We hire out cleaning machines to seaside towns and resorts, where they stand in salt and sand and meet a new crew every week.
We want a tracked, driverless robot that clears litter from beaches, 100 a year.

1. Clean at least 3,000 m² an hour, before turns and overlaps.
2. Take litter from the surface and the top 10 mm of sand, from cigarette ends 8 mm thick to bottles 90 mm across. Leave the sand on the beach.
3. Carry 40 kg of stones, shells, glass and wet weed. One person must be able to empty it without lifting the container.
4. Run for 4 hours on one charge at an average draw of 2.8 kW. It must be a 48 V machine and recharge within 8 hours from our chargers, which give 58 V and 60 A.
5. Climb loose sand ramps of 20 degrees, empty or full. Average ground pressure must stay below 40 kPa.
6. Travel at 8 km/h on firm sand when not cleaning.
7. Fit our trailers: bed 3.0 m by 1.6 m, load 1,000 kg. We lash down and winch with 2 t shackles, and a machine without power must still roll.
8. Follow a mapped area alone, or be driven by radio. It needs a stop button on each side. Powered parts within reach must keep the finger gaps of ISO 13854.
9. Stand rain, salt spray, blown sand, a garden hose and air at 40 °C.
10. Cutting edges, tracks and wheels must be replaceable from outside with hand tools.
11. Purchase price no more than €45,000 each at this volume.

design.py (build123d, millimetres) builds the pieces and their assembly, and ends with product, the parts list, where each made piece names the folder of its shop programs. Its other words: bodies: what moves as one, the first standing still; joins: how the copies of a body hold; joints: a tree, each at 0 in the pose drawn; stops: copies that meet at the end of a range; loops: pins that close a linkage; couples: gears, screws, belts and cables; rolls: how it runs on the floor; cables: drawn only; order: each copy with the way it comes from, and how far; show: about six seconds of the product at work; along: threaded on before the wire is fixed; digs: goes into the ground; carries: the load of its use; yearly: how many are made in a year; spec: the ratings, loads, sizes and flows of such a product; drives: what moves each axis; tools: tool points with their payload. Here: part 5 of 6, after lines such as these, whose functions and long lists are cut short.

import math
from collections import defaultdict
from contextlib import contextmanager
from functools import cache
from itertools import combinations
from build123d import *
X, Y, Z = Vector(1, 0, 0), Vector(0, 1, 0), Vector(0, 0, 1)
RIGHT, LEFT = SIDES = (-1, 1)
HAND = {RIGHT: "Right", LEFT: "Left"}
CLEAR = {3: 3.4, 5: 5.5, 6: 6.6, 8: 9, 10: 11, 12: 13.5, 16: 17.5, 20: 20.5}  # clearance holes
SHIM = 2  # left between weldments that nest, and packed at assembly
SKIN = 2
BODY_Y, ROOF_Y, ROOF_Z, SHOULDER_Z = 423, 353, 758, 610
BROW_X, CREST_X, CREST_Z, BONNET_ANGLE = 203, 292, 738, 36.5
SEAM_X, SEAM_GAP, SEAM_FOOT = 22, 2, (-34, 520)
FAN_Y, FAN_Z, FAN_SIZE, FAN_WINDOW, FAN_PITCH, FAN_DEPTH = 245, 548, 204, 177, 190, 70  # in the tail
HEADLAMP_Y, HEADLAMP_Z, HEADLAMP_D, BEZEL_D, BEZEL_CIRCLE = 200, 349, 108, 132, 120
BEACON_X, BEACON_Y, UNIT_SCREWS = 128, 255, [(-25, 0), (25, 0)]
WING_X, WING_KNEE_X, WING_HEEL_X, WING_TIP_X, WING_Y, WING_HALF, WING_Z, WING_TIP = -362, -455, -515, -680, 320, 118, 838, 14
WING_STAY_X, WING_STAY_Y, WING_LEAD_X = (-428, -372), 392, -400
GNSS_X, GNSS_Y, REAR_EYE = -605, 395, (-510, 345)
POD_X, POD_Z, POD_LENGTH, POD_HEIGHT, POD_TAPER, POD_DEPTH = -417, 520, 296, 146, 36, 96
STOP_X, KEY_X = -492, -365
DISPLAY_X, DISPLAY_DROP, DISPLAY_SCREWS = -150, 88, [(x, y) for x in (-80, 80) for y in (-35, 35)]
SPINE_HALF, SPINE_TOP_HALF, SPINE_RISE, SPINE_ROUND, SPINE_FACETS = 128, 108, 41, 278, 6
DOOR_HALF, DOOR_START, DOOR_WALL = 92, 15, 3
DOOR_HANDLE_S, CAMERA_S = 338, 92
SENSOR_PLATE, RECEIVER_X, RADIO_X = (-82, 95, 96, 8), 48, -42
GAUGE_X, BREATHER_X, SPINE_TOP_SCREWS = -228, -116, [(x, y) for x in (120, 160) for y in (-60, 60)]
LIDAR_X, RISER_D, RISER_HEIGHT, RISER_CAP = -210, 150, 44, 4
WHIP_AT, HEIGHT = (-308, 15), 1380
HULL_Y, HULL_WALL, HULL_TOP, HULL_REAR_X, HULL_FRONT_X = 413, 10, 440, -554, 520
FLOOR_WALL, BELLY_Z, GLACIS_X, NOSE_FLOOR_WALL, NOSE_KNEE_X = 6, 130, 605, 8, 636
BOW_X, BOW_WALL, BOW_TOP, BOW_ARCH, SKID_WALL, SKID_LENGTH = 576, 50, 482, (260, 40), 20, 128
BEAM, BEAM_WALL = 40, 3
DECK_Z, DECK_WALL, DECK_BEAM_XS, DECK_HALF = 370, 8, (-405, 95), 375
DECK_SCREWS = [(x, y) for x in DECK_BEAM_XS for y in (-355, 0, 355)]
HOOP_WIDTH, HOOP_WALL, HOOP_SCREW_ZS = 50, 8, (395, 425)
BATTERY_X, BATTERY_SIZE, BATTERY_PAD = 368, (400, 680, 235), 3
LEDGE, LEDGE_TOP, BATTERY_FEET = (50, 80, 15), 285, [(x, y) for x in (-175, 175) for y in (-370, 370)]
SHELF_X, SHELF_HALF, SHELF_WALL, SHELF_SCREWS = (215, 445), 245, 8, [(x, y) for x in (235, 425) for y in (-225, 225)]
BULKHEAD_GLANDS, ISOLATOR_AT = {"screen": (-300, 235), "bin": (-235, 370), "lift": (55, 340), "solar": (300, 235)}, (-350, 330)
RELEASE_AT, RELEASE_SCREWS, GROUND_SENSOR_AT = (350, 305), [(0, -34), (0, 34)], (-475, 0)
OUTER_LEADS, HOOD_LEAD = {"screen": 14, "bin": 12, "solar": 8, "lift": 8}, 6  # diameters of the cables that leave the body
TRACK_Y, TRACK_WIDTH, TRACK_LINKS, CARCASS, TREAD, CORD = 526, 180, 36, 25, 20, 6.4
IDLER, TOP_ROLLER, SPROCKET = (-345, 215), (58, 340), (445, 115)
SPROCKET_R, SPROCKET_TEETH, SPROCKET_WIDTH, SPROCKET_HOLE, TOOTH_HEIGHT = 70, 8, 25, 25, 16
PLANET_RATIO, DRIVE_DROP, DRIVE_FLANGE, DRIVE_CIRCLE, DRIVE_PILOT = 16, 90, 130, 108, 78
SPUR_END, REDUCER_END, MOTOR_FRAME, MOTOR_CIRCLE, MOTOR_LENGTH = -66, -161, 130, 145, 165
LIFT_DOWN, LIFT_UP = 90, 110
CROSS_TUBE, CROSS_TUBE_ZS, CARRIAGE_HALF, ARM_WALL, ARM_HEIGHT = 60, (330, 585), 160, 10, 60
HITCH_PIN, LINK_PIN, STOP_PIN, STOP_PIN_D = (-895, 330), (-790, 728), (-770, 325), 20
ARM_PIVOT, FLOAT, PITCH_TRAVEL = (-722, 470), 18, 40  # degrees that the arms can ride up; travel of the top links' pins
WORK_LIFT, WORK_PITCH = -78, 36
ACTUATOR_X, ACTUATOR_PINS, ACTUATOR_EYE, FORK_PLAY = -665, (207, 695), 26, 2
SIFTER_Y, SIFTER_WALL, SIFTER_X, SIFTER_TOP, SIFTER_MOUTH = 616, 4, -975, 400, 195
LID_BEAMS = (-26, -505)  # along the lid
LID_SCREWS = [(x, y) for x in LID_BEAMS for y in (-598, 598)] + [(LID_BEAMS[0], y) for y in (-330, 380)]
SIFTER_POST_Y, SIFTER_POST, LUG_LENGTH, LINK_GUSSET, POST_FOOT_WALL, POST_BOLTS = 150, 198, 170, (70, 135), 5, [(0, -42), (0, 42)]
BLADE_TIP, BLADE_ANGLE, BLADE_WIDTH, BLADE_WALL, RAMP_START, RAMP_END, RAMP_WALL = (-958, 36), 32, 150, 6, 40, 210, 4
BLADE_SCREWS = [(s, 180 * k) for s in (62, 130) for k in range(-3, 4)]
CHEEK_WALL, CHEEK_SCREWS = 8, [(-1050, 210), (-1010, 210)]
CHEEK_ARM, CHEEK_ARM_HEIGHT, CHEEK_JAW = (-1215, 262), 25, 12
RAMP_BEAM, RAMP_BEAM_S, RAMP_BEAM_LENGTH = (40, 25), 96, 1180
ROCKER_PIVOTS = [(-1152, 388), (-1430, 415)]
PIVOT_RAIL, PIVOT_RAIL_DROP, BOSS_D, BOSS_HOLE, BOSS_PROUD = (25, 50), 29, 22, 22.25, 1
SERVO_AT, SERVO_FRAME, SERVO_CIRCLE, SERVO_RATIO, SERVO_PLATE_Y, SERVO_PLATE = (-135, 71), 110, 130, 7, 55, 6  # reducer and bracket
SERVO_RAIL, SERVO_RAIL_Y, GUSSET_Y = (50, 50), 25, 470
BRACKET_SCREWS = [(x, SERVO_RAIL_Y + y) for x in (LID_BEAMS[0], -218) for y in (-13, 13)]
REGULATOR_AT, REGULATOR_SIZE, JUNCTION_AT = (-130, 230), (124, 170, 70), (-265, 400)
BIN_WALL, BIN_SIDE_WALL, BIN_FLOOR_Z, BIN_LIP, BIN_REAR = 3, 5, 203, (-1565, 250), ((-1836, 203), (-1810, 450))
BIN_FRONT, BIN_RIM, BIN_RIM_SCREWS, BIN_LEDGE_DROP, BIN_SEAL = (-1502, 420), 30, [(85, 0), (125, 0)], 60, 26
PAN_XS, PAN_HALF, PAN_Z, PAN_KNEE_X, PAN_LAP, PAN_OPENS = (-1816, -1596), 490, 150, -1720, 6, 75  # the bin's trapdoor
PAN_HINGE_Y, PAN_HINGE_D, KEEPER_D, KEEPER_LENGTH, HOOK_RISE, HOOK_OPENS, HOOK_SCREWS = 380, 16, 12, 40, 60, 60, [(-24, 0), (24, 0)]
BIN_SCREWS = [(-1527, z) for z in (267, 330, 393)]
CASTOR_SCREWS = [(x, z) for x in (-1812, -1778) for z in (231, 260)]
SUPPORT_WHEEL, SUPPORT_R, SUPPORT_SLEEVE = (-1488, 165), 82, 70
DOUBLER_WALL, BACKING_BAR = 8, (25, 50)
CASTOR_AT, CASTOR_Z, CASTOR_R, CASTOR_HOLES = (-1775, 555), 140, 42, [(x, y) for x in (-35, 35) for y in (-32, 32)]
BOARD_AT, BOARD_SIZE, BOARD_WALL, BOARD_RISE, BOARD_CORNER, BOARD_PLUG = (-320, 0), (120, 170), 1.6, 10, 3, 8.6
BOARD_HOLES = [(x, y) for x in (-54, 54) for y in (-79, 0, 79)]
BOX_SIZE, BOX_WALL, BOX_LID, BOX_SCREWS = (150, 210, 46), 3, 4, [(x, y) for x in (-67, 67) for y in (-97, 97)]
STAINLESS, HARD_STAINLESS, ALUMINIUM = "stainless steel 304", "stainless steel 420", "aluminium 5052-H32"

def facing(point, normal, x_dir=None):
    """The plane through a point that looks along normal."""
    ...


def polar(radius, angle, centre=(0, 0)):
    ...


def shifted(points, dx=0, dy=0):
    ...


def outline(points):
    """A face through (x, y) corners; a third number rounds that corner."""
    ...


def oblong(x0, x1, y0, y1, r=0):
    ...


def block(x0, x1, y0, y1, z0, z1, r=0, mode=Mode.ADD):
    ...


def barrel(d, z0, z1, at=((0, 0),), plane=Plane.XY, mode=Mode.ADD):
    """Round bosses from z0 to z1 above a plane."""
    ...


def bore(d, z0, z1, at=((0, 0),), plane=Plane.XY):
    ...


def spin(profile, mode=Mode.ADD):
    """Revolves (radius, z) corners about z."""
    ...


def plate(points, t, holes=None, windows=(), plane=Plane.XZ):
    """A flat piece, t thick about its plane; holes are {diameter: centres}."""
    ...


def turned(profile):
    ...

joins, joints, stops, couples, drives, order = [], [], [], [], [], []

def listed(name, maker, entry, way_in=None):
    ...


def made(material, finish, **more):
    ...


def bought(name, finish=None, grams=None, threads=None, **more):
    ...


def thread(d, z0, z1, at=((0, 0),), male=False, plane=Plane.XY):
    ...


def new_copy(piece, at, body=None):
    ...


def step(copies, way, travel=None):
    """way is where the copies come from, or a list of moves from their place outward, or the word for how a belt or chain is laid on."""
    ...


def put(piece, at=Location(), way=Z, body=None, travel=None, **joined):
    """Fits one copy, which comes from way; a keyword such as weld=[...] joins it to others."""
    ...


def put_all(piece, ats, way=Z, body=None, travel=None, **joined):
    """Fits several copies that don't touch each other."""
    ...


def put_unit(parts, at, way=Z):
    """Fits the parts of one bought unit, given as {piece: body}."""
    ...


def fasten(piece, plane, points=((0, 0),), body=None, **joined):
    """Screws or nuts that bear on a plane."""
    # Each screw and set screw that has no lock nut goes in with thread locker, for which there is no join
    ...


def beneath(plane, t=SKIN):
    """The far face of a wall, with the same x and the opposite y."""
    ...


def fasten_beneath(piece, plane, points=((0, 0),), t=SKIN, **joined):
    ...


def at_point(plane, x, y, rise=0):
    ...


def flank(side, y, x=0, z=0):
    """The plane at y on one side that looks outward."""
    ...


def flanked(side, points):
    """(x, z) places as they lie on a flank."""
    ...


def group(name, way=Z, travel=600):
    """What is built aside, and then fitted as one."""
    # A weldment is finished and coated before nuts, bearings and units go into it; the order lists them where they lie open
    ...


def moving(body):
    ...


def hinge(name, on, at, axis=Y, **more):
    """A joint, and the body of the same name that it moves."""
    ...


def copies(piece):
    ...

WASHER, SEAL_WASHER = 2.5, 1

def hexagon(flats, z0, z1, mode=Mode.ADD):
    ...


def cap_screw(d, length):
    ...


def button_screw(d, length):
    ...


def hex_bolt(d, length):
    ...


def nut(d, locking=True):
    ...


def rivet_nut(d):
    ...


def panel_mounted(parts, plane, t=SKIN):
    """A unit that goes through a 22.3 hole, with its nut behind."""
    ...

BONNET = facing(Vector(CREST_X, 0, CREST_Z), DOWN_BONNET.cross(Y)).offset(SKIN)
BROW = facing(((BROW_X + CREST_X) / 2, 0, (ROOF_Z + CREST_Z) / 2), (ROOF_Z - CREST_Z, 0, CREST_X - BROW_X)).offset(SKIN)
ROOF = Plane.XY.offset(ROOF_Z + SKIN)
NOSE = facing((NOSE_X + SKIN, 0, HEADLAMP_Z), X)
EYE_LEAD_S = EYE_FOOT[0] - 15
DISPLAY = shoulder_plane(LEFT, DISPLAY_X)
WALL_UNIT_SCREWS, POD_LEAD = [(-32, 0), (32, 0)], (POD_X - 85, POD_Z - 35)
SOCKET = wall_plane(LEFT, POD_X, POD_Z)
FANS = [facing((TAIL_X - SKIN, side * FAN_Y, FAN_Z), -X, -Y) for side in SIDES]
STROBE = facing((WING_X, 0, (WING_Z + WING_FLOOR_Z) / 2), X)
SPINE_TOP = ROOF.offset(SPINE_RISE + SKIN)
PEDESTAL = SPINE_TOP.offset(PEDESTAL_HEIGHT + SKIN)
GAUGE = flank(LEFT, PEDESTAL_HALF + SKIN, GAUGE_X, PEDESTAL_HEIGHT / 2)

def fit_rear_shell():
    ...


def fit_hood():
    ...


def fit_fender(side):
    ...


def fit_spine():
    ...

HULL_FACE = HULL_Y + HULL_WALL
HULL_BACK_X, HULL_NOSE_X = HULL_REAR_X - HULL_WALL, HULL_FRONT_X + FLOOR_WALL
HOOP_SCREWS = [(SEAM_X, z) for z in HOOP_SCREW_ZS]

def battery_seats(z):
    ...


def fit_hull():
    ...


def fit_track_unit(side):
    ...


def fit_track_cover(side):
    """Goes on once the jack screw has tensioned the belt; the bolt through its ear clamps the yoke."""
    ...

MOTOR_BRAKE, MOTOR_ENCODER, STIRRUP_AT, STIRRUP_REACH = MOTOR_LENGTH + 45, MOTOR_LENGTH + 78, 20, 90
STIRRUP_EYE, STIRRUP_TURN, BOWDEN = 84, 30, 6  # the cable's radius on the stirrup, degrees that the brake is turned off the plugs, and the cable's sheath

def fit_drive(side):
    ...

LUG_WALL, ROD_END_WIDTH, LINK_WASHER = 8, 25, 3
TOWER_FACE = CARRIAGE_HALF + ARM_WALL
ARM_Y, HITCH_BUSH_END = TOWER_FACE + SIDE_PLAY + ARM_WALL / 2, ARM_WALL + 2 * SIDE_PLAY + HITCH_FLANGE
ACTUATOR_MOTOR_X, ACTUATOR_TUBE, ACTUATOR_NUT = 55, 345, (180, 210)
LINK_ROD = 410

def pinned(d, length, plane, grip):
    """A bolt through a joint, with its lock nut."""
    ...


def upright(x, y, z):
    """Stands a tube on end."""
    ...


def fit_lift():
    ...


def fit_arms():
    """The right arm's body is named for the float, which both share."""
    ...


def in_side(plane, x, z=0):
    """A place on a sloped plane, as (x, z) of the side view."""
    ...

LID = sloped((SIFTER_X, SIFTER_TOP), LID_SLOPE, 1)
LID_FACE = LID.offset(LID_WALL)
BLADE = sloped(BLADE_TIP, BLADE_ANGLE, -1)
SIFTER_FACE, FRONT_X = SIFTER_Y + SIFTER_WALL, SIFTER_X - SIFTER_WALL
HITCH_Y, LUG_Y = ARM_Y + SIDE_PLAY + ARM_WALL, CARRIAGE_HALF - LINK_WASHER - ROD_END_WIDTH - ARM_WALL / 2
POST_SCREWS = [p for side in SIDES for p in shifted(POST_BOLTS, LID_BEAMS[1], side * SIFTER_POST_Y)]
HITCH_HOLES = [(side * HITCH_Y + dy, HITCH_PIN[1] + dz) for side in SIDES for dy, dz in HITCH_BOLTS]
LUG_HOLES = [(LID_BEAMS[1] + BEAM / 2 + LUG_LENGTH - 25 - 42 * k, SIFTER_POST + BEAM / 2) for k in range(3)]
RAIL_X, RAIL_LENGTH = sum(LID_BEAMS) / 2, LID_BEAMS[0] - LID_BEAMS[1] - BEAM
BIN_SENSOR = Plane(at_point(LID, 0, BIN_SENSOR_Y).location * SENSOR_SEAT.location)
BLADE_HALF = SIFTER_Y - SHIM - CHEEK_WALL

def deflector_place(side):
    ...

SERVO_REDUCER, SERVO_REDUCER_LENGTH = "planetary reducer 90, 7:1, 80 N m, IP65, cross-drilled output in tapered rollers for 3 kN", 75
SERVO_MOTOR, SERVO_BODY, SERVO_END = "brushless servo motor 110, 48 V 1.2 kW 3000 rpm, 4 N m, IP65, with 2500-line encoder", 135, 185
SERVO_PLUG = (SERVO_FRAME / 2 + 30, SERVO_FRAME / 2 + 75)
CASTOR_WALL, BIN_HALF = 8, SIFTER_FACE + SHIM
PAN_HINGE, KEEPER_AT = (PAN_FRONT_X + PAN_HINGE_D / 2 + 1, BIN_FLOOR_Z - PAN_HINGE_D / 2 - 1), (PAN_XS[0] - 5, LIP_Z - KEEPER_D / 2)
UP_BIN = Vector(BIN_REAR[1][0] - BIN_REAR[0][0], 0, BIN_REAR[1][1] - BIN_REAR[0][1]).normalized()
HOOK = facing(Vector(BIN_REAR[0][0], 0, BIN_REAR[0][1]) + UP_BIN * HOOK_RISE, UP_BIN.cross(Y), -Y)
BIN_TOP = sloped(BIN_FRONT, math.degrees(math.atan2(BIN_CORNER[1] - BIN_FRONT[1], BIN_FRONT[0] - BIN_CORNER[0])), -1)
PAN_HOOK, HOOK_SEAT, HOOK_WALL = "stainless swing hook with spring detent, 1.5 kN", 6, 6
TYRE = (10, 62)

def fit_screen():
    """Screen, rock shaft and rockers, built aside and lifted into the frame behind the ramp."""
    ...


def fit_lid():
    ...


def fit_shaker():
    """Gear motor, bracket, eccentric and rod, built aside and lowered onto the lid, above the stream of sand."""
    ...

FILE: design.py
def fit_pan(tray):
    """Swing the hook aside with the sifter raised, and the litter slides out."""
    with group("bin pan", -Z), moving("bin pan"):
        pan = put("Bin pan")
        put_all("Pan end", [Pos(0, side * (PAN_HALF + BIN_WALL / 2)) for side in SIDES], weld=[pan])
        keeper = put("Pan keeper", facing((KEEPER_AT[0], 0, KEEPER_AT[1]), X), -Z, weld=[pan])
        for side in SIDES:
            at = (PAN_HINGE[0], side * PAN_HINGE_Y, PAN_HINGE[1])
            pin, knuckle = new_copy("Pan hinge pin", facing(at, Y * side, Z), "sifter"), new_copy("Pan hinge knuckle", facing(at, Y * side, -X))
            step([pin, knuckle], X)
            joins.extend([[pin, tray, "weld"], [knuckle, pan, "weld"]])
    unit = [new_copy("Hook base", HOOK), new_copy("Hook lever", HOOK, "pan hook")]
    step(unit, [HOOK.x_dir * 20 - HOOK.y_dir * 3.5, HOOK.z_dir * 100])
    fasten_beneath(button_screw(5, 8), HOOK, HOOK_SCREWS, BIN_WALL)
    hinge("pan hook", "sifter", HOOK.offset(HOOK_SEAT).origin, HOOK.z_dir, range=[0, HOOK_OPENS], holds_by=unit)
    hinge("bin pan", "sifter", (PAN_HINGE[0], 0, PAN_HINGE[1]), -Y, range=[0, PAN_OPENS], after={"lift": LIFT_UP, "pan hook": HOOK_OPENS}, holds_by=[unit[1], keeper])
    stops.append({"joint": "bin pan", "at": 0, "between": [pan, tray]})
    return pan


def fit_bin():
    with group("bin", -X):
        tray = put("Bin tray")
        walls = put_all("Bin side", [Pos(0, side * (BIN_HALF + BIN_SIDE_WALL / 2)) for side in SIDES], -X, weld=[tray])
        put("Bin ledge", at_point(facing((BIN_REAR[1][0], 0, BIN_REAR[1][1]), UP_BIN), BIN_WALL, 0, -BIN_LEDGE_DROP), X, weld=[tray, *walls])
        pan = fit_pan(tray)
        put("Bin seal", travel=30, clamp=[tray])
        for side, wall in zip(SIDES, walls):
            put(f"{HAND[side]} castor bracket", way=Z + X * 0.8, travel=120)
            fasten(button_screw(8, 16), flank(side, BIN_HALF + BIN_SIDE_WALL), flanked(side, CASTOR_SCREWS))
            centre = (CASTOR_AT[0], side * CASTOR_AT[1], CASTOR_Z)
            put_unit({"Castor fork": None, "Castor wheel": hinge(f"{HAND[side].lower()} castor", "sifter", centre)}, Pos(*centre), -Z)
            fasten_beneath(button_screw(8, 16), facing((*centre[:2], BIN_FLOOR_Z), Z), CASTOR_HOLES, 4)
            rim = at_point(BIN_TOP, 0, -side * (BIN_HALF - BIN_RIM / 2))
            put("Bin rim", rim.offset(-BIN_WALL / 2), weld=[wall])
            fasten(button_screw(5, 10), rim, BIN_RIM_SCREWS)
            fasten_beneath(nut(5), rim, BIN_RIM_SCREWS, BIN_WALL)
    for side in SIDES:
        put("Bin shim", Pos(0, side * (SIFTER_FACE + SHIM / 2)))
        fasten(button_screw(8, 20), flank(side, BIN_HALF + BIN_SIDE_WALL), flanked(side, BIN_SCREWS))
        face = flank(side, SIFTER_FACE, *SUPPORT_WHEEL)
        wheel = hinge(f"{HAND[side].lower()} support wheel", "sifter", face.from_local_coords((0, 0, sum(TYRE) / 2)))
        put_unit({"Support sleeve": None, "Support rim": wheel, "Support tyre": wheel}, face, Y * side)
        pinned(16, 110, face.offset(SUPPORT_SLEEVE), SUPPORT_SLEEVE + SIFTER_WALL + DOUBLER_WALL)
    return pan


def hitch_swing(lug):
    """Degrees that the sifter turns in the arms' eyes while they ride up from stop to stop."""
    def inside(a, corner, b):
        return (Vector(a) - Vector(corner)).get_angle(Vector(b) - Vector(corner))
    eye = tuple(Vector(ARM_PIVOT) + (Vector(HITCH_PIN) - Vector(ARM_PIVOT)).rotate(Axis.Z, -FLOAT))[:2]
    tower, link, across = math.dist(HITCH_PIN, lug), math.dist(lug, LINK_PIN), math.dist(eye, LINK_PIN)
    spread = math.degrees(math.acos((tower ** 2 + across ** 2 - link ** 2) / (2 * tower * across)))
    return inside(ARM_PIVOT, eye, LINK_PIN) + spread - inside(ARM_PIVOT, HITCH_PIN, lug)


def fit_hitch():
    """The sifter is carried by arms and top links, and hangs on the arms' stops until the ground lifts its wheels."""
    lug = in_side(LID, *LUG_HOLES[0])
    link_y, span = LUG_Y + (ARM_WALL + ROD_END_WIDTH) / 2, math.dist(lug, LINK_PIN)
    along = Vector(LINK_PIN[0] - lug[0], 0, LINK_PIN[1] - lug[1]).normalized()
    swing = [-hitch_swing(lug), 0]
    joints.append({"name": "hitch", "type": "hinge", "on": "float", "moves": "sifter", "at": (HITCH_PIN[0], -HITCH_Y, HITCH_PIN[1]), "axis": Y, "range": swing, "after": {"pitch": 0}})
    stops.extend({"joint": "hitch", "at": end, "between": ["Stop pin-1", "Tower-1"]} for end in swing)
    loops = [{"between": ["left arm", "sifter"], "at": (HITCH_PIN[0], HITCH_Y, HITCH_PIN[1]), "axis": Y}]
    for side, arm in zip(SIDES, ("float", "left arm")):
        eye, clamp = flank(side, ARM_Y + ARM_WALL / 2, *HITCH_PIN), flank(side, TOWER_FACE, *LINK_PIN)
        with moving(arm):
            put("Hitch bush", eye, eye.z_dir)
            pinned(20, 50, eye.offset(HITCH_BUSH_END), HITCH_BUSH_END + ARM_WALL)
        start = facing((lug[0], side * link_y, lug[1]), along, Y.cross(along))
        top_link = hinge(f"{HAND[side].lower()} top link", "sifter", start.origin)
        # Both links are matched once, by screwing the rod ends along and locking them; that is no joint here
        with group(top_link), moving(top_link):
            put("Link rod", start.offset((span + LINK_ROD) / 2))
            for end in (start, beneath(start.offset(span), 0)):
                put(nut(20, False), end.offset(77), -end.z_dir)
                put("Rod end", end, -end.z_dir)
        with moving("pitch"):
            put("Link washer", beneath(clamp, ARM_WALL))
            washer = put("Link washer", clamp, clamp.z_dir, travel=20)
            pinned(20, 70, clamp.offset(LINK_WASHER), 2 * LINK_WASHER + ARM_WALL + ROD_END_WIDTH)
        with moving("sifter"):
            pinned(20, 60, flank(side, link_y + ROD_END_WIDTH / 2, *lug), ROD_END_WIDTH + ARM_WALL)
        loops.append({"between": ["pitch", top_link], "at": (LINK_PIN[0], side * link_y, LINK_PIN[1]), "axis": Y})
    joints.append({"name": "pitch", "type": "slide", "on": "carriage", "moves": "pitch", "at": (LINK_PIN[0], 0, LINK_PIN[1]), "axis": -X, "range": [0, PITCH_TRAVEL],
                   "after": {"float": 0}, "holds_by": [washer, "Tower-2"]})
    stops.extend({"joint": "pitch", "at": end, "between": [f"{hex_bolt(20, 70)}-2", "Tower-2"]} for end in (0, PITCH_TRAVEL))
    return loops


def fit_sifter():
    with group("sifter", -X), moving("sifter"):
        front = put("Sifter front", Pos(SIFTER_X - SIFTER_WALL / 2, 0))
        walls = [put("Sifter side", Pos(0, side * (SIFTER_Y + SIFTER_WALL / 2)), Y * side, weld=[front]) for side in SIDES]
        for side, wall in zip(SIDES, walls):
            for piece, t in (("Side doubler", DOUBLER_WALL), ("Cheek stop", CHEEK_WALL + SHIM)):
                put(piece, Pos(0, side * (SIFTER_Y - t / 2)), Y * -side, weld=[wall])
        bar = put("Backing bar", Pos(FRONT_X - BACKING_BAR[0] / 2, 0, HITCH_PIN[1]), -X, weld=[front])
        gussets = put_all("Bar gusset", [Pos(0, side * (GUSSET_Y + DOUBLER_WALL / 2)) for side in SIDES], -X, weld=[front, bar])
        beams = [put(piece, at_point(LID, x, 0, -BEAM / 2), weld=seams) for piece, x, seams in zip(("Front beam", "Rear beam"), LID_BEAMS, (walls + gussets, walls))]
        for side, wall in zip(SIDES, walls):
            with group(f"{HAND[side].lower()} side rail", LID.z_dir):
                rail = put("Side rail", at_point(LID, RAIL_X, side * (SIFTER_Y - PIVOT_RAIL[0] / 2), -PIVOT_RAIL_DROP).location * Rot(0, 0, 90), weld=[wall, *beams])
                put_all("Pivot boss", [beneath(flank(side, SIFTER_Y, *pivot), 0) for pivot in ROCKER_PIVOTS], Y * -side, weld=[rail])
        rail = put("Servo rail", at_point(LID, RAIL_X, SERVO_RAIL_Y, -SERVO_RAIL[1] / 2).location * Rot(0, 0, 90), LID.z_dir, weld=beams)
        put("Lever boss", flank(LEFT, SERVO_RAIL_Y - SERVO_RAIL[0] / 2, *ROCKER_PIVOTS[0]), Y, weld=[rail])
        posts = put_all("Sifter post", [LID.location * upright(LID_BEAMS[1], side * SIFTER_POST_Y, SIFTER_POST / 2) for side in SIDES], LID.z_dir, weld=beams[1:])
        crossbar = put("Sifter crossbar", at_point(LID, LID_BEAMS[1], 0, SIFTER_POST + BEAM / 2), LID.z_dir, weld=posts)
        for side, post in zip(SIDES, posts):
            lug = put("Link lug", at_point(LID, 0, side * LUG_Y), LID.x_dir, weld=[crossbar])
            put("Link gusset", at_point(LID, 0, side * (SIFTER_POST_Y - (BEAM + DOUBLER_WALL) / 2)), LID.x_dir, weld=[lug, post])
        for beam, x in zip(beams, LID_BEAMS):
            fasten(rivet_nut(6), LID, [p for p in LID_SCREWS if p[0] == x], crimp=[beam])
        for tube, spots in ((beams[0], BRACKET_SCREWS[:2]), (rail, BRACKET_SCREWS[2:]), (beams[1], POST_SCREWS)):
            fasten(rivet_nut(8), LID, spots, crimp=[tube])
        for side in SIDES:
            with group(f"{HAND[side].lower()} hitch bracket", X):
                pad = put("Hitch pad", Pos(SIFTER_X + ARM_WALL / 2, side * HITCH_Y, HITCH_PIN[1]))
                put("Hitch lug", Pos(0, side * HITCH_Y), X, weld=[pad])
        fasten(hex_bolt(12, 30), facing((SIFTER_X + ARM_WALL, 0, 0), X), HITCH_HOLES)
        with group("blade", [X * (CHEEK_JAW + 2), Z * -250]):
            ramp = put("Blade ramp", BLADE.offset(-RAMP_WALL / 2))
            digging = [ramp, put("Ramp beam", at_point(BLADE, RAMP_BEAM_S, 0, -RAMP_WALL - RAMP_BEAM[1] / 2), -BLADE.z_dir, weld=[ramp])]
            for side in SIDES:
                digging.append(put("Blade cheek", Pos(0, side * (BLADE_HALF + CHEEK_WALL / 2)), Y * side, weld=[ramp]))
                put("Deflector", deflector_place(side), BLADE.z_dir, weld=[ramp, digging[-1]])
            blade = put("Blade", BLADE, -BLADE.x_dir)
            digging += fasten(button_screw(8, 25), BLADE.offset(BLADE_WALL), BLADE_SCREWS) + fasten_beneath(nut(8), BLADE, BLADE_SCREWS, RAMP_WALL)
        for side in SIDES:
            put("Cheek shim", Pos(0, side * (SIFTER_Y - SHIM / 2)), -Z)
            fasten(button_screw(8, 16), flank(side, SIFTER_FACE), flanked(side, CHEEK_SCREWS))
        loops = fit_screen()
        fit_lid()
        loops += fit_shaker()
        pan = fit_bin()
    return loops + fit_hitch(), [blade, *digging], pan


# ---------------------------------------------------------------- electrics

DECK = Plane.XY.offset(DECK_Z + DECK_WALL)
BATTERY_SEAT = facing((BATTERY_X, 0, LEDGE_TOP + WASHER), Z)
SHELF = Plane.XY.offset(BATTERY_SEAT.origin.Z + BATTERY_SIZE[2] + SHELF_WALL)
ISOLATOR, RELEASE = facing((HULL_BACK_X, *ISOLATOR_AT), -X), facing((HULL_BACK_X, *RELEASE_AT), -X, -Y)
GROUND_SENSOR = facing((*GROUND_SENSOR_AT, BELLY_Z), -Z)
BATTERY_PLUGS = {pole: (22 - BATTERY_SIZE[0] / 2, y) for pole, y in {"-": -300, "+": -250, "charge +": 235, "charge -": 270, "can": 305}.items()}  # on its lid
BATTERY_EYES, PLUG = shifted(SHELF_SCREWS, -BATTERY_X), 8
BOARD_PLUGS = {name: (x, y) for x, names in ((-46, ("supply", "bms", "computer", "drives", "relay")), (46, ("bin", "beacons", "strobes", "headlamps", "key")))
               for name, y in zip(names, (-58, -29, 14, 36, 58))}
SIGNAL_LEAD = 6


def deck_unit(name, what, finish, grams, size, plugs, spots, finned=False, deck=DECK):
    """A bought, sealed unit with two feet, and a row of plugs along y on its top."""
    l, w, h = size
    feet = [(0, way * (w / 2 + 7)) for way in (-1, 1)]
    row = {plug: (-l / 2 + 12 if finned else 0, (k - (len(plugs) - 1) / 2) * (w - 8) / len(plugs)) for k, plug in enumerate(plugs)}

    def make():
        with BuildPart() as part:
            block(-l / 2, l / 2, -w / 2 - 14, w / 2 + 14, 0, 4, 4)
            block(-l / 2, l / 2, -w / 2, w / 2, 4, h, 4)
            for x in range(32, l - 8, 12) if finned else ():
                block(x - l / 2, x + 7 - l / 2, -w / 2, w / 2, h - 14, h, mode=Mode.SUBTRACT)
            barrel(12, h, h + PLUG, row.values())
            bore(CLEAR[5], 0, 4, feet)
        return part.part
    listed(name, make, {"bought": what, "finish": finish, "grams": grams})
    return name, spots, feet, [{plug: deck.from_local_coords((x + dx, y + dy, h + PLUG)) for plug, (dx, dy) in row.items()} for x, y in spots]


DRIVE_PLUGS = ["+", "-", "motor", "encoder", "safety", "can in", "can out"]
SENSOR_PORTS = ["lidar", "receiver", "radio", "pan camera", "depth camera", "rear camera", "display", "gauge"]
STOP_LEADS = ["right stop", "radio stop", "reset", "left stop", "release"]
COVER_LEADS = {"shell": ["right stop", "left stop", "key", "strobes", "fans", "display", "rear camera", "right antenna", "left antenna"],
               "spine": ["radio stop", "reset", "radio", "receiver", "lidar", "pan camera", "gauge", "right antenna", "left antenna"],
               "hood": ["beacons", "headlamps", "depth camera"]}
CONNECTOR_X, CONNECTOR_YS, CONNECTOR_SIZE, CONNECTOR_GLAND = 380, {"shell": -90, "spine": -30, "hood": 30}, (80, 32, 34), (30, 18)
CONNECTOR_FEET, CONNECTOR_SPIGOT = [(way * 26, way * (CONNECTOR_SIZE[1] / 2 + 7)) for way in (-1, 1)], 10
DECK_UNITS = [
    deck_unit("Traction drive", "servo drive 48 V, 75 A rated, 220 A peak, IP65, CAN, precharge, safe torque off, brake output fed from its safety plug", "aluminium", 3200, (130, 190, 62),
              DRIVE_PLUGS, [(30, -235), (30, 235)], True),
    deck_unit("Bus bar", "bus bar 48 V 400 A with branch fuses and sealed cover", "black plastic", 450, (30, 170, 36), ["in", "dump", "right", "left", "screen", "lift", "24", "12"], [(70, 0), (-10, 0)]),
    deck_unit("Contactor", "sealed contactor 48 V 300 A, coil 24 V 0.2 A with suppressor", "black plastic", 600, (66, 76, 72), ["in", "coil", "out"], [(-110, -310), (-110, -195)]),
    deck_unit("Brake chopper", "shunt regulator with braking resistor, 60 V, 300 W lasting, 6 kW for 2 s, IP65", "aluminium", 1400, (70, 150, 50), ["+", "-"], [(-355, -250)], True),
    deck_unit("Control converter", "isolated converter 48 V to 24 V, 300 W, IP67, fused, with enable input", "aluminium", 900, (90, 110, 46), ["+", "-", "board", "relay", "fans", "enable"], [(-110, -55)], True),
    deck_unit("Sensor converter", "isolated converter 48 V to 12 V, 150 W, IP67, fused, with 24 V enable input", "aluminium", 700, (80, 110, 42), ["+", "-", "enable", "computer"], [(-110, 100)], True),
    deck_unit("Lift driver", "DC motor driver 48 V, 10 A peak, IP65, CAN, inputs for potentiometer, limits and one sensor", "#30506a paint", 450, (80, 120, 42),
              ["+", "-", "motor", "ground", "can in", "can out"], [(-110, 275)], True),
    deck_unit("Screen drive", "servo drive 48 V, 30 A rated, 90 A peak, IP65, CAN, precharge and safe torque off", "aluminium", 1300, (90, 130, 52),
              ["motor", "can in", "safety", "+", "-"], [(-250, -275)], True),
    deck_unit("Safety relay", "two-channel safety relay 24 V 5 W, six 6 A outputs, monitored reset, IP67", "#e0c020 plastic", 620, (50, 200, 70),
              ["coil 1", "coil 2", "screen drive", "right drive", "supply", *STOP_LEADS, "charger", "board", "left drive"], [(-200, -70)]),
    deck_unit("Computer", "fanless vehicle computer 12 V 45 W, IP67, with CAN and powered sensor ports", "#404448 paint", 2600, (140, 180, 60), ["can", "supply", *SENSOR_PORTS], [(-310, 245)], True),
]
SHELF_UNITS = [
    deck_unit("Main fuse", "fuse 200 A 80 V in a sealed holder", "#c03020 plastic", 260, (40, 100, 40), ["out", "in"], [(290, -175)], deck=SHELF),
    deck_unit("Charge box", "charging relay 58 V 80 A, closed by the charger's pilot, with 80 A fuse, drive-away contact and a 3 A fused diode input, IP67", "#70747a plastic", 650, (70, 130, 50),
              ["charger", "pilot", "socket +", "socket -", "solar", "charge +", "charge -"], [(290, 145)], deck=SHELF),
]
PLUGS = {name: plugs for name, _, _, plugs in DECK_UNITS + SHELF_UNITS}
CONNECTOR_SCREWS = [p for y in CONNECTOR_YS.values() for p in shifted(CONNECTOR_FEET, CONNECTOR_X, y)]
BOX_FEET = [(0, way * (BOX_SIZE[1] / 2 + 7)) for way in (-1, 1)]


def unit_screws(units):
    return [p for _, spots, feet, _ in units for spot in spots for p in shifted(feet, *spot)]


@made(ALUMINIUM, "aluminium")
def make_equipment_deck():
    """Also the heat plate of the drives."""
    return plate(oblong(DECK_BEAM_XS[0] - BEAM / 2, DECK_BEAM_XS[1] + BEAM / 2, -DECK_HALF, DECK_HALF, 10), DECK_WALL,
                 {CLEAR[6]: DECK_SCREWS, 5: unit_screws(DECK_UNITS) + shifted(BOX_FEET, *BOARD_AT)}, plane=Plane.XY)


@made(ALUMINIUM, "aluminium")
def make_service_shelf():
    """Lies on the battery, under the spine's door."""
    return plate(oblong(*SHELF_X, -SHELF_HALF, SHELF_HALF, 10), SHELF_WALL, {CLEAR[8]: SHELF_SCREWS, 5: unit_screws(SHELF_UNITS) + CONNECTOR_SCREWS}, plane=Plane.XY)


def connector_half():
    """A sealed case, with a gland for the loom in its rear end."""
    (l, w, h), (d, reach) = CONNECTOR_SIZE, CONNECTOR_GLAND
    block(-l / 2, l / 2, -w / 2, w / 2, 0, h, 4)
    barrel(d - 4, -l / 2 - reach, -l / 2, [(0, h / 2 + 2)], Plane.YZ)


CONNECTOR = "keyed rectangular connector with a centre jack screw, 36 signal contacts, 2 Ethernet, 2 coaxial, IP67"


@bought(f"socket of a {CONNECTOR}", "#70747a plastic", 190, thread(6, CONNECTOR_SIZE[2] - CONNECTOR_SPIGOT, 8))
def make_cover_socket():
    l, w, h = CONNECTOR_SIZE
    with BuildPart() as part:
        connector_half()
        block(-l / 2, l / 2, -w / 2 - 13, w / 2 + 13, 0, 4, 4)
        block(6 - l / 2, l / 2 - 6, 5 - w / 2, w / 2 - 5, h - CONNECTOR_SPIGOT, h, 3, Mode.SUBTRACT)
        bore(6, 8, h)
        bore(CLEAR[5], 0, 4, CONNECTOR_FEET)
    return part.part


@bought(f"plug of a {CONNECTOR}", "black plastic", 150)
def make_cover_plug():
    """Takes every lead of one cover, and fits its own socket only."""
    l, w, h = CONNECTOR_SIZE
    with BuildPart() as part:
        connector_half()
        block(6.2 - l / 2, l / 2 - 6.2, 5.2 - w / 2, w / 2 - 5.2, -CONNECTOR_SPIGOT, 0, 3)
        bore(CLEAR[6], -CONNECTOR_SPIGOT, h)
    return part.part


def plug_in(cover):
    seat = at_point(SHELF, CONNECTOR_X, CONNECTOR_YS[cover], CONNECTOR_SIZE[2])
    put("Cover plug", seat, [Z * (CONNECTOR_SPIGOT + 2), BONNET.z_dir * 300])
    fasten(button_screw(6, 55), seat.offset(CONNECTOR_SIZE[2]))


@bought("lithium iron phosphate battery 51.2 V 280 Ah, 14.3 kWh, IP67, with protection board and thermistors", "#2c3c58 paint", 116000,
        thread(8, BATTERY_SIZE[2], BATTERY_SIZE[2] - 12, BATTERY_EYES))
def make_battery():
    l, w, h = BATTERY_SIZE
    with BuildPart() as part:
        block(-l / 2, l / 2, -w / 2 - 50, w / 2 + 50, 0, 6, 6)
        block(-l / 2, l / 2, -w / 2, w / 2, 6, h - 12, 8)
        block(-l / 2 - 3, l / 2 + 3, -w / 2 - 3, w / 2 + 3, h - 12, h, 10)
        barrel(24, h, h + PLUG, BATTERY_PLUGS.values())
        bore(CLEAR[10], 0, 6, BATTERY_FEET)
        bore(8, h - 12, h, BATTERY_EYES)
    return part.part


@made("FR4", "green")
def make_controller_board():
    l, w = BOARD_SIZE
    with BuildPart() as part:
        block(-l / 2, l / 2, -w / 2, w / 2, 0, BOARD_WALL, BOARD_CORNER)
        bore(3.2, 0, BOARD_WALL, BOARD_HOLES)
    return part.part


BOARD_BOX = "polycarbonate enclosure 150 x 210 x 50, IP67, with gasket, pressure vent and ten M12 glands in its clear lid"


@bought(BOARD_BOX, "#b4b8b8 plastic", 300, thread(3, BOARD_RISE, BOARD_RISE - 7, BOARD_HOLES) + thread(5, BOX_SIZE[2], BOX_SIZE[2] - 12, BOX_SCREWS))
def make_board_box():
    l, w, h = BOX_SIZE
    with BuildPart() as part:
        block(-20, 20, -w / 2 - 14, w / 2 + 14, 0, 4, 4)
        block(-l / 2, l / 2, -w / 2, w / 2, 0, h, 8)
        block(BOX_WALL - l / 2, l / 2 - BOX_WALL, BOX_WALL - w / 2, w / 2 - BOX_WALL, BOX_WALL, h, 5, Mode.SUBTRACT)
        barrel(7, BOX_WALL, BOARD_RISE, BOARD_HOLES)
        barrel(13, BOX_WALL, h, BOX_SCREWS)
        bore(3, BOARD_RISE - 7, BOARD_RISE, BOARD_HOLES)
        bore(5, h - 12, h, BOX_SCREWS)
        bore(CLEAR[5], 0, 4, BOX_FEET)
    return part.part


@bought(BOARD_BOX, "clear", 200)
def make_board_box_lid():
    l, w, _ = BOX_SIZE
    with BuildPart() as part:
        block(-l / 2, l / 2, -w / 2, w / 2, 0, BOX_LID, 8)
        barrel(16, BOX_LID, BOX_LID + 16, BOARD_PLUGS.values())
        bore(SIGNAL_LEAD, 0, BOX_LID + 16, BOARD_PLUGS.values())
        bore(CLEAR[5], 0, BOX_LID, BOX_SCREWS)
    return part.part


WALL_STUDS, PILOT_STUD = [(-15, 0), (15, 0)], (0, 18)


def wall_unit(studs):
    """A body behind a wall, and a boss through it."""
    block(-40, 40, -30, 30, -45, 0, 8)
    barrel(44, 0, 12)
    barrel(14, -55, -45, studs)
    bore(5, -12, 0, WALL_UNIT_SCREWS)


@bought("battery isolator switch 48 V 300 A, IP67", "#c01820 plastic", 350, thread(5, 0, -12, WALL_UNIT_SCREWS))
def make_isolator():
    with BuildPart() as part:
        wall_unit(WALL_STUDS)
        block(-7, 7, -20, 20, 12, 34, 4)
    return part.part


BRAKE_RELEASE = "brake release: a cam lever draws two Bowden cables and locks past centre; with a switch, IP67"
RELEASE_DEPTH, RELEASE_FERRULES = 55, [(-11, -7), (11, -7), (0, 12)]


@bought(BRAKE_RELEASE, "aluminium", 380)
def make_release_body():
    with BuildPart() as part:
        block(-28, 28, -44, 44, 0, 6, 12)
        barrel(44, -RELEASE_DEPTH + 10, 12)
        barrel(12, -RELEASE_DEPTH, -RELEASE_DEPTH + 10, RELEASE_FERRULES)
        bore(16.1, -30, 12)
        bore(CLEAR[6], 0, 6, RELEASE_SCREWS)
    return part.part


@bought(BRAKE_RELEASE, "#e0c020 paint", 190)
def make_release_lever():
    """A quarter turn frees both tracks, so that a dead robot can be winched off the beach."""
    with BuildPart() as part:
        barrel(16, -30, 13)
        extrude(Pos(0, 0, 12.2) * outline([(-16, -16, 15), (110, -8, 7), (110, 8, 7), (-16, 16, 15)]), 10, dir=Z)
    return part.part


@bought("flush ultrasonic distance sensor M22, 40 to 300, IP68, 24 V 1 W", "nickel", 70, thread(22, 0, -14, male=True))
def make_ground_sensor():
    """Tells the lift how far the tracks have sunk."""
    return turned([(0, -30), (10, -30), (10, -14), (11, -14), (11, 0), (15, 0), (13, 2), (0, 2)])


@bought("charging socket 58 V 60 A, two poles and a pilot pair, IP67 with its cap", "black plastic", 220, thread(5, 0, -12, WALL_UNIT_SCREWS))
def make_charging_socket():
    with BuildPart() as part:
        wall_unit([*WALL_STUDS, PILOT_STUD])
        barrel(40, 12, 26)
    return part.part


def gland(lead):
    d = OUTER_LEADS[lead]

    def make():
        with BuildPart() as part:
            hexagon(27, 0, 6)
            spin([(0, -15), (11, -15), (11, 6), (13, 6), (13, 20), (10, 26), (0, 26)])
            bore(16, -15, 16)
            bore(d, 16, 26)
        return part.part
    return listed(f"Gland {d}", make, {"bought": f"cable gland M22 with its gasket, IP67, closed on {d}", "finish": "black plastic", "grams": 20, "threads": thread(22, 0, -15, male=True)})


def fit_units(units, deck, screw):
    for name, spots, _, _ in units:
        put_all(name, [at_point(deck, *spot) for spot in spots])
    fasten(screw, deck.offset(4), unit_screws(units))


def fit_electrics():
    for lead, (y, z) in BULKHEAD_GLANDS.items():
        panel_mounted([gland(lead)], facing((HULL_BACK_X, y, z), -X), HULL_WALL)
    put("Isolator", ISOLATOR.offset(-HULL_WALL), [X * 45, Z * -50, X * 300, Z * 400])
    fasten(button_screw(5, 20), ISOLATOR, WALL_UNIT_SCREWS)
    unit = put_unit({"Release body": None, "Release lever": "brake release"}, RELEASE, -X)
    fasten(button_screw(6, 16), RELEASE.offset(6), RELEASE_SCREWS)
    hinge("brake release", "tractor", RELEASE.origin, -X, range=[0, 90], holds_by=unit)
    panel_mounted(["Ground sensor"], GROUND_SENSOR, FLOOR_WALL)
    put_all("Battery pad", battery_seats(LEDGE_TOP + BATTERY_PAD / 2))
    fasten("Washer", BATTERY_SEAT.offset(-WASHER), BATTERY_FEET)
    put("Battery", BATTERY_SEAT, travel=400)
    fasten(cap_screw(10, 20), BATTERY_SEAT.offset(6), BATTERY_FEET)
    with group("service shelf"):
        put("Service shelf", SHELF.offset(-SHELF_WALL / 2))
        fit_units(SHELF_UNITS, SHELF, button_screw(5, 10))
        put_all("Cover socket", [at_point(SHELF, CONNECTOR_X, y) for y in CONNECTOR_YS.values()])
        fasten(button_screw(5, 10), SHELF.offset(4), CONNECTOR_SCREWS)
    fasten(cap_screw(8, 16), SHELF, SHELF_SCREWS)
    with group("equipment deck"):
        put("Equipment deck", DECK.offset(-DECK_WALL / 2))
        fit_units(DECK_UNITS, DECK, button_screw(5, 12))
        box = at_point(DECK, *BOARD_AT)
        put("Board box", box)
        fasten(button_screw(5, 12), box.offset(4), BOX_FEET)
        put("Controller board", box.offset(BOARD_RISE))
        fasten(cap_screw(3, 8), box.offset(BOARD_RISE + BOARD_WALL), BOARD_HOLES)
        put("Board box lid", box.offset(BOX_SIZE[2]))
        fasten(button_screw(5, 12), box.offset(BOX_SIZE[2] + BOX_LID), BOX_SCREWS)
    fasten(cap_screw(6, 20), DECK, DECK_SCREWS)
    hoop = put("Body hoop", Pos(SEAM_X, 0))
    put("Seam seal", Pos(SEAM_X, 0, ROOF_Z), glue=[hoop])
    for side in SIDES:
        fasten_beneath(button_screw(8, 16), flank(side, HULL_Y), flanked(side, HOOP_SCREWS), HOOP_WALL)



RED, DARK, GREY = "#b82020 rubber", "black rubber", "#70747a rubber"
LOOM_Z, COVER_LOOM_Z, POWER_Z, DROP_X, SPINE_WAY_Z, WINDOW_X = 546, 640, 580, (-462, 140), 780, -115
BATTERY = {pole: BATTERY_SEAT.from_local_coords((*place, BATTERY_SIZE[2] + PLUG)) for pole, place in BATTERY_PLUGS.items()}
cables = []


def cable(d, finish, *corners, riding=0, bend=8):
    """Runs from corner to corner and bends at three to bend diameters; the last corners may ride on the sifter."""
    corners = [Vector(corner) for corner in corners]
    owners = ["tractor"] * (len(corners) - riding) + ["sifter"] * riding
    legs = [b - a for a, b in zip(corners, corners[1:])]
    through = [[owners[0], corners[0], legs[0].normalized()]]
    needs = [0, *(d * math.tan(math.radians(a.get_angle(b)) / 2) for a, b in zip(legs, legs[1:])), 0]
    for k in range(1, len(legs)):
        setback = needs[k] * min(bend, *(0.96 * legs[i].length / (needs[i] + needs[i + 1]) for i in (k - 1, k)))
        through += [[owners[k], corners[k] + way * (sign * setback), way] for sign, way in ((-1, legs[k - 1].normalized()), (1, legs[k].normalized()))]
    cables.append({"d": d, "finish": finish, "through": [*through, [owners[-1], corners[-1], legs[-1].normalized()]]})


def over(point, z=LOOM_Z):
    return Vector(Vector(point).X, Vector(point).Y, z)


def jumper(d, finish, a, b, top=None):
    """Arches from one upright plug to another."""
    top = top or max(a.Z, b.Z) + 20 + 5 * d
    cable(d, finish, a, over(a, top), over(b, top), b)


def from_plug(d, finish, plug, *corners, z=LOOM_Z, **more):
    cable(d, finish, plug, over(plug, z), *corners, **more)


def loom_end(cover, lead, plug):
    """Where a lead leaves the gland of a cover's socket or plug, and a point in line behind it."""
    (l, _, h), leads = CONNECTOR_SIZE, COVER_LEADS[cover]
    y, z = polar(8 if len(leads) > 3 else 4, 360 * leads.index(lead) / len(leads), (CONNECTOR_YS[cover], h / 2 + 2 + h * plug))
    return [SHELF.from_local_coords((CONNECTOR_X - l / 2 - CONNECTOR_GLAND[1] - back, y, z)) for back in (0, 50 if plug else 85)]


def to_cover(lead, d, *corners, cover=None, **more):
    """From a cover's plug to a unit on the spine, hood or rear shell."""
    start = loom_end(cover or next(name for name, leads in COVER_LEADS.items() if lead in leads), lead, True)
    cable(d, GREY, *start, over(start[1], COVER_LOOM_Z), *corners, **more)


def past_battery(side, z):
    return [(300, side * 365, POWER_Z), (300, side * 375, z + 70), (BOW_X + BOW_WALL + 19, side * 365, z)]


def square_on(plane, x=0, y=0, end=0, lead=70):
    """Comes up to a plane from behind."""
    return [plane.from_local_coords((x, y, end - lead)), plane.from_local_coords((x, y, end))]


def into_pod(side, x, dz):
    hole, y = (POD_LEAD[0], POD_LEAD[1] + dz), side * (BODY_Y + SKIN + POD_DEPTH / 2)
    turn = [(x, y, hole[1])] * (abs(x - hole[0]) > 50)
    return [(hole[0] + 60, side * 150, COVER_LOOM_Z), (hole[0], side * 345, COVER_LOOM_Z), (hole[0], side * 345, hole[1]), (hole[0], y, hole[1]), *turn, (x, y, POD_Z + POD_HEIGHT / 2 + SKIN - 40)]


def along_spine(y):
    """Up through the roof's window, and forward."""
    return [(WINDOW_X, y, COVER_LOOM_Z + 30), (WINDOW_X, y, SPINE_WAY_Z)]


def into_receiver(x, y):
    return [(x, y, SPINE_WAY_Z), (x, y, SPINE_TOP.origin.Z + SENSOR_PLATE[3])]

def into_wing(side, dy, z):
    return [(WING_LEAD_X, side * WING_Y + dy, 670), (WING_LEAD_X, side * WING_Y + dy, z)]


def through_gland(name, reach, top):
    """Down behind the deck, and out through the hull's rear wall."""
    y, z = BULKHEAD_GLANDS[name]
    return [(DROP_X[0], y, top), (DROP_X[0], y, z), (HULL_BACK_X - reach, y, z)]


def lay_power():
    (plus, minus), (first, second), fuse, charge = PLUGS["Bus bar"], PLUGS["Contactor"], PLUGS["Main fuse"][0], PLUGS["Charge box"][0]
    studs = [square_on(ISOLATOR, x, end=-HULL_WALL - 55, lead=50) for x, _ in WALL_STUDS]
    jumper(13, RED, BATTERY["+"], fuse["in"], COVER_LOOM_Z)
    from_plug(13, RED, fuse["out"], (100, -330, COVER_LOOM_Z), over(studs[0][0], POWER_Z + 20), *studs[0], z=COVER_LOOM_Z + 20)
    from_plug(13, RED, first["in"], over(studs[1][0], POWER_Z - 20), *studs[1], z=POWER_Z - 20)
    jumper(13, RED, first["out"], second["out"])
    jumper(13, RED, second["in"], plus["in"])
    jumper(13, DARK, BATTERY["-"], minus["in"])
    loads = {"dump": PLUGS["Brake chopper"][0], "right": PLUGS["Traction drive"][0], "left": PLUGS["Traction drive"][1], "screen": PLUGS["Screen drive"][0],
             "lift": PLUGS["Lift driver"][0], "24": PLUGS["Control converter"][0], "12": PLUGS["Sensor converter"][0]}
    for (branch, load), d in zip(loads.items(), (7, 10, 10, 7, 4, 4, 4)):
        jumper(d, RED, first["in"] if branch.isdigit() else plus[branch], load["+"], POWER_Z - 50)
        jumper(d, DARK, minus[branch], load["-"], POWER_Z - 65)
    for finish, pole, (x, _) in zip((RED, DARK), "+-", WALL_STUDS):
        jumper(8, finish, BATTERY[f"charge {pole}"], charge[f"charge {pole}"])
        from_plug(8, finish, charge[f"socket {pole}"], (POD_X + 120, 200, COVER_LOOM_Z), *square_on(SOCKET, x, end=-SKIN - 55), z=COVER_LOOM_Z + 15)
    from_plug(5, GREY, charge["pilot"], *square_on(SOCKET, *PILOT_STUD, end=-SKIN - 55), z=COVER_LOOM_Z + 30)


def lay_motor_leads():
    for side, unit in zip(SIDES, PLUGS["Traction drive"]):
        flange, z = HULL_FACE + REDUCER_END, SPROCKET[1] + DRIVE_DROP
        for plug, d, finish, reach, y in (("motor", 16, "#e07018 rubber", MOTOR_FRAME / 2 + 22, flange - MOTOR_LENGTH + 35), ("encoder", 7, GREY, 54, flange - MOTOR_BRAKE - 16)):
            from_plug(d, finish, unit[plug], (DROP_X[1], side * y, LOOM_Z - 20), (DROP_X[1], side * y, z), (SPROCKET[0] - reach, side * y, z), z=LOOM_Z - 20, bend=3.5)
        ferrule, y = square_on(RELEASE, *RELEASE_FERRULES[side == LEFT], end=-RELEASE_DEPTH, lead=250), side * (flange - MOTOR_LENGTH - STIRRUP_AT - 6)
        eye_x, eye_z = polar(STIRRUP_EYE, 180 - side * STIRRUP_TURN, (SPROCKET[0], z))
        cable(BOWDEN, DARK, *ferrule[::-1], (0, -y, eye_z), (eye_x, -y, eye_z), (eye_x, y, eye_z), bend=20)  # the Bowden cable of the brake's release
    servo = [LID.from_local_coords((SERVO_AT[0] + SERVO_PLUG[1] + lead, SERVO_PLATE_Y - SERVO_REDUCER_LENGTH - SERVO_BODY - 18, SERVO_AT[1])) for lead in (70, 0)]
    from_plug(OUTER_LEADS["screen"], DARK, PLUGS["Screen drive"][0]["motor"], *through_gland("screen", 80, LOOM_Z - 30), (-770, -268, 130), (-895, -265, 255), *servo, z=LOOM_Z - 30, riding=3, bend=6)
    motor_top, top = Vector(ACTUATOR_X + ACTUATOR_MOTOR_X - 10, 0, ACTUATOR_PINS[0] + 215), ACTUATOR_PINS[0] + 270
    outside = through_gland("lift", HULL_BACK_X - motor_top.X, LOOM_Z)
    from_plug(OUTER_LEADS["lift"], DARK, PLUGS["Lift driver"][0]["motor"], *outside, over(outside[-1], top), over(motor_top, top), motor_top, bend=3.2)


def lay_signals():
    board = {name: DECK.from_local_coords((BOARD_AT[0] + x, BOARD_AT[1] + y, BOARD_RISE + BOARD_WALL + BOARD_PLUG)) for name, (x, y) in BOARD_PLUGS.items()}
    relay, computer, control, sensors = (PLUGS[unit][0] for unit in ("Safety relay", "Computer", "Control converter", "Sensor converter"))
    nodes = [PLUGS["Lift driver"][0], *PLUGS["Traction drive"][::-1], PLUGS["Screen drive"][0]]
    for a, b in [(board["drives"], nodes[0]["can in"]), *((a["can out"], b["can in"]) for a, b in zip(nodes, nodes[1:])), (board["computer"], computer["can"]), (board["relay"], relay["board"]),
                 (control["board"], board["supply"]), (control["relay"], relay["supply"]), (control["enable"], sensors["enable"]), (sensors["computer"], computer["supply"]),
                 *((relay[f"coil {k + 1}"], unit["coil"]) for k, unit in enumerate(PLUGS["Contactor"])),
                 *((relay[f"{name} drive"], unit["safety"]) for name, unit in zip(("left", "right", "screen"), nodes[1:]))]:
        jumper(SIGNAL_LEAD, GREY, a, b, LOOM_Z - 45)
    jumper(SIGNAL_LEAD, GREY, board["bms"], BATTERY["can"])
    jumper(SIGNAL_LEAD, GREY, relay["charger"], PLUGS["Charge box"][0]["charger"])
    sources = {**control, **board, **relay, **computer}
    for cover, leads in COVER_LEADS.items():
        for lead in (lead for lead in leads if lead in sources):
            from_plug(SIGNAL_LEAD, GREY, sources[lead], *loom_end(cover, lead, False)[::-1], z=LOOM_Z + 15)
    for lead in ("right antenna", "left antenna"):
        cable(3, DARK, *loom_end("shell", lead, False), *loom_end("spine", lead, False)[::-1])
    switch, ground = square_on(RELEASE, *RELEASE_FERRULES[2], end=-RELEASE_DEPTH, lead=47), square_on(GROUND_SENSOR, end=-30)
    from_plug(5, GREY, relay["release"], over(switch[0]), *switch)
    from_plug(5, GREY, nodes[0]["ground"], over(ground[0]), ground[1])
    sensor, wall = BIN_SENSOR.from_local_coords((0, -9, 15)), through_gland("bin", -15, LOOM_Z - 30)
    from_plug(SIGNAL_LEAD, DARK, board["bin"], *wall, z=LOOM_Z - 30)  # from the gland on, it lies in a conduit
    cable(OUTER_LEADS["bin"], DARK, wall[-1], through_gland("bin", 110, 0)[-1], (-720, -290, 520), (-860, -245, 610), (-1310, -250, 640), sensor - Y * 100, sensor, riding=4)


def lay_cover_leads():
    to_cover("key", 5, *into_pod(LEFT, KEY_X, -3.5))
    to_cover("radio stop", 5, *along_spine(-7), *into_receiver(RADIO_X, -7))
    to_cover("radio", 5, *along_spine(0), *into_receiver(RADIO_X, 0))
    to_cover("receiver", 5, *along_spine(15), (RADIO_X + 40, 15, SPINE_WAY_Z), (RECEIVER_X - 28, 0, SPINE_WAY_Z), *into_receiver(RECEIVER_X, 0))
    button = BROW.from_local_coords((0, 0, SPINE_RISE + SKIN - 32))
    to_cover("reset", 4, *along_spine(-30), (BROW_X - 30, -30, SPINE_WAY_Z), button - BROW.x_dir * 35 + BROW.z_dir * 6, button - BROW.x_dir * 10 + BROW.z_dir * 6)
    to_cover("lidar", 7, (LIDAR_X, 0, COVER_LOOM_Z + 30), (LIDAR_X, 0, PEDESTAL.origin.Z + RISER_HEIGHT + RISER_CAP))
    to_cover("pan camera", HOOD_LEAD, *square_on(BONNET, CAMERA_S, end=SPINE_RISE + SKIN + DOOR_WALL, lead=110))
    eye = square_on(BONNET, EYE_LEAD_S, end=24, lead=58)
    to_cover("depth camera", HOOD_LEAD, *past_battery(LEFT, 420), eye[0] + Y * 175, *eye, bend=3.2)
    to_cover("display", 7, *square_on(DISPLAY, 0, -DISPLAY_DROP))
    to_cover("gauge", 4, (GAUGE_X, 50, COVER_LOOM_Z + 30), *(point + SPINE_TOP.origin for point in square_on(GAUGE, end=-12, lead=33)))
    for fan in (square_on(plane, 50, 50, end=-FAN_DEPTH, lead=28) for plane in FANS):
        to_cover("fans", 4, over(fan[0], COVER_LOOM_Z), *fan)
    stub = WING_Z + SKIN - 10
    to_cover("rear camera", 5, *into_wing(LEFT, 4.2, 805), (*REAR_EYE, 805), (*REAR_EYE, stub))
    cable(3, DARK, (*WHIP_AT, PEDESTAL.origin.Z - 10), (*WHIP_AT, SPINE_WAY_Z), *into_receiver(RADIO_X, 7))
    for side in SIDES:
        to_cover(f"{HAND[side].lower()} stop", 6, *into_pod(side, STOP_X, 3))
        to_cover("beacons", 5, *square_on(ROOF, BEACON_X, side * BEACON_Y, lead=90))
        to_cover("strobes", 5, *into_wing(side, -1, STROBE.origin.Z), STROBE.origin + Y * (side * WING_Y - 1))
        to_cover("headlamps", 5, *past_battery(side, 400), *square_on(NOSE, side * HEADLAMP_Y, end=-SKIN - 52, lead=28))
        antenna = f"{HAND[side].lower()} antenna"
        to_cover(antenna, 3, *along_spine(side * 45), (RADIO_X, side * 45, SPINE_WAY_Z), *into_receiver(RECEIVER_X, side * 6), cover="spine")
        to_cover(antenna, 3, *into_wing(side, -5.2, 795), (REAR_EYE[0], side * (GNSS_Y + 5), stub - 14), (GNSS_X, side * GNSS_Y, stub - 14), (GNSS_X, side * GNSS_Y, stub))


def lay_solar():
    gland_y = REGULATOR_AT[1] + REGULATOR_SIZE[1] / 2 + PLUG
    inlet, outlet = ([LID_FACE.from_local_coords((REGULATOR_AT[0] + x, y, 34)) for y in (JUNCTION_AT[1], gland_y)] for x in (-45, 45))
    junction = [LID_FACE.from_local_coords((JUNCTION_AT[0] + x, JUNCTION_AT[1], 9)) for x in (18, 45)]
    cable(6, DARK, *junction, *inlet, riding=4)
    from_plug(OUTER_LEADS["solar"], DARK, PLUGS["Charge box"][0]["solar"], *through_gland("solar", 70, POWER_Z), (-770, 320, 190), (-900, 360, 300), (-900, 390, 440), *outlet, z=COVER_LOOM_Z, riding=4, bend=5)


lay_power()
lay_motor_leads()
lay_signals()
lay_cover_leads()
lay_solar()


# ---------------------------------------------------------------- the robot, in its order of assembly

# Service: the spine's door opens on two connectors, one for the spine's leads and one for the hood's. Once these covers are off,
# fuse, charge box and the rear shell's connector lie open, and under the rear shell the deck, board and drives.
# Isolator, brake release, filter mats, belts, outer wheels, sprocket units, tensioners, actuator, blade and bin are reached from outside,
# and the shear pin under the crank guard. For an inner wheel, the track unit comes off by six screws behind its cover.
fit_hull()
rolling = []
for side in SIDES:
    wheels = fit_track_unit(side)
    drive, sprocket, motor = fit_drive(side)
    belt = put("Track belt", Pos(0, side * TRACK_Y), "wound")  # endless: it slides on sideways with the sprocket while the outer wheels are off
    couples += [{"follows": body, "drive": drive, "between": [wheel, sprocket], "belt": belt} for body, wheel in wheels]
    fit_track_cover(side)
    drives.append({"joint": drive, "by": motor[:2], "rated": 180, "peak": 300, "speed": 1875, "brake": True})  # rated up to 900 degrees a second
    rolling.append([drive, sprocket])
fit_electrics()
actuator = fit_lift()
fit_arms()
fit_rear_shell()
plug_in("shell")
fit_hood()
for side in SIDES:
    fit_fender(side)
fit_spine()
loops, digging, bin_pan = fit_sifter()
# The lift's brake is its self-locking screw, and its speed falls to 12 under the rated load
drives += [{"joint": "lift", "by": actuator, "rated": 6000, "peak": 6000, "speed": 20, "brake": True},
           {"joint": "lidar scan", "by": ["Lidar base-1", "Lidar rotor-1"], "rated": 0.02, "peak": 0.05, "speed": 3600},
           {"joint": "camera pan", "by": ["Camera base-1", "Camera head-1"], "rated": 0.4, "peak": 0.8, "speed": 60}]
radii = {"drive": SPROCKET_R + TOOTH_HEIGHT, "support wheel": SUPPORT_R, "castor": CASTOR_R}
lane = {f"{HAND[side].lower()} {name}": round(720 * radii["drive"] / r) for side in SIDES for name, r in radii.items()}  # two turns of the sprockets
working = {"pitch": WORK_PITCH, "float": FLOAT / 2}

if __name__ == "__main__":
    assembly = Compound(children=[
        *copies("Hull floor"),  # Hull floor
        *copies("Hull side"),  # Hull side
        *copies("Hull rear wall"),  # Hull rear wall
        *copies("Sump side"),  # Sump side
        *copies("Sump band"),  # Sump band
        *copies("Nose floor"),  # Nose floor
        *copies("Bow wall"),  # Bow wall
        *copies("Bow skid"),  # Bow skid
        *copies("Tow eye"),  # Tow eye
        *copies("Weld nut M12"),  # Weld nut M12
        *copies("Battery rail"),  # Battery rail
        *copies("Rear stiffener"),  # Rear stiffener
        *copies("Deck beam"),  # Deck beam
        *copies("Rivet nut M6"),  # Rivet nut M6
        *copies("Drain valve"),  # Drain valve
        *copies("Bumper tube"),  # Bumper tube
        *copies("Cap screw M10x30"),  # Cap screw M10x30
        *copies("Lock nut M10"),  # Lock nut M10
        *copies("Track flange"),  # Track flange
        *copies("Outrigger"),  # Outrigger
        *copies("Track frame"),  # Track frame
        *copies("Wheel hub"),  # Wheel hub
        *copies("Jack plate"),  # Jack plate
        *copies("Yoke guide"),  # Yoke guide
        *copies("Yoke arm"),  # Yoke arm
        *copies("Yoke end"),  # Yoke end
        *copies("Nut M16"),  # Nut M16
        *copies("Bolt M16x80"),  # Bolt M16x80
        *copies("Wheel axle"),  # Wheel axle
        *copies("Wheel bearing outer"),  # Wheel bearing outer
        *copies("Wheel bearing inner"),  # Wheel bearing inner
        *copies("Wheel seal"),  # Wheel seal
        *copies("Axle o ring"),  # Axle o ring
        *copies("Wheel sleeve"),  # Wheel sleeve
        *copies("Road wheel"),  # Road wheel
        *copies("Lock nut M16"),  # Lock nut M16
        *copies("Top roller"),  # Top roller
        *copies("Cap screw M12x40"),  # Cap screw M12x40
        *copies("Reducer case"),  # Reducer case
        *copies("Reducer wheel"),  # Reducer wheel
        *copies("Reducer idler"),  # Reducer idler
        *copies("Reducer carrier"),  # Reducer carrier
        *copies("Reducer sun"),  # Reducer sun
        *copies("Motor stator"),  # Motor stator
        *copies("Motor rotor"),  # Motor rotor
        *copies("Motor brake"),  # Motor brake
        *copies("Motor encoder"),  # Motor encoder
        *copies("Cap screw M8x25"),  # Cap screw M8x25
        *copies("Set screw M6x12"),  # Set screw M6x12
        *copies("Shaft housing"),  # Shaft housing
        *copies("Taper cup"),  # Taper cup
        *copies("Taper cone"),  # Taper cone
        *copies("Sprocket shaft"),  # Sprocket shaft
        *copies("Cone spacer"),  # Cone spacer
        *copies("Shaft seal"),  # Shaft seal
        *copies("Sleeve o ring"),  # Sleeve o ring
        *copies("Seal sleeve"),  # Seal sleeve
        *copies("Key 10x8x40"),  # Key 10x8x40
        *copies("Cap screw M8x30"),  # Cap screw M8x30
        *copies("Key 12x8x25"),  # Key 12x8x25
        *copies("Sprocket"),  # Sprocket
        *copies("Sprocket cap"),  # Sprocket cap
        *copies("Bolt M12x40"),  # Bolt M12x40
        *copies("Track belt"),  # Track belt
        *copies("Track cover"),  # Track cover
        *copies("Button screw M6x12"),  # Button screw M6x12
        *copies("Washer"),  # Washer
        *copies("Bolt M12x30"),  # Bolt M12x30
        *copies("Gland 14"),  # Gland 14
        *copies("Panel nut"),  # Panel nut
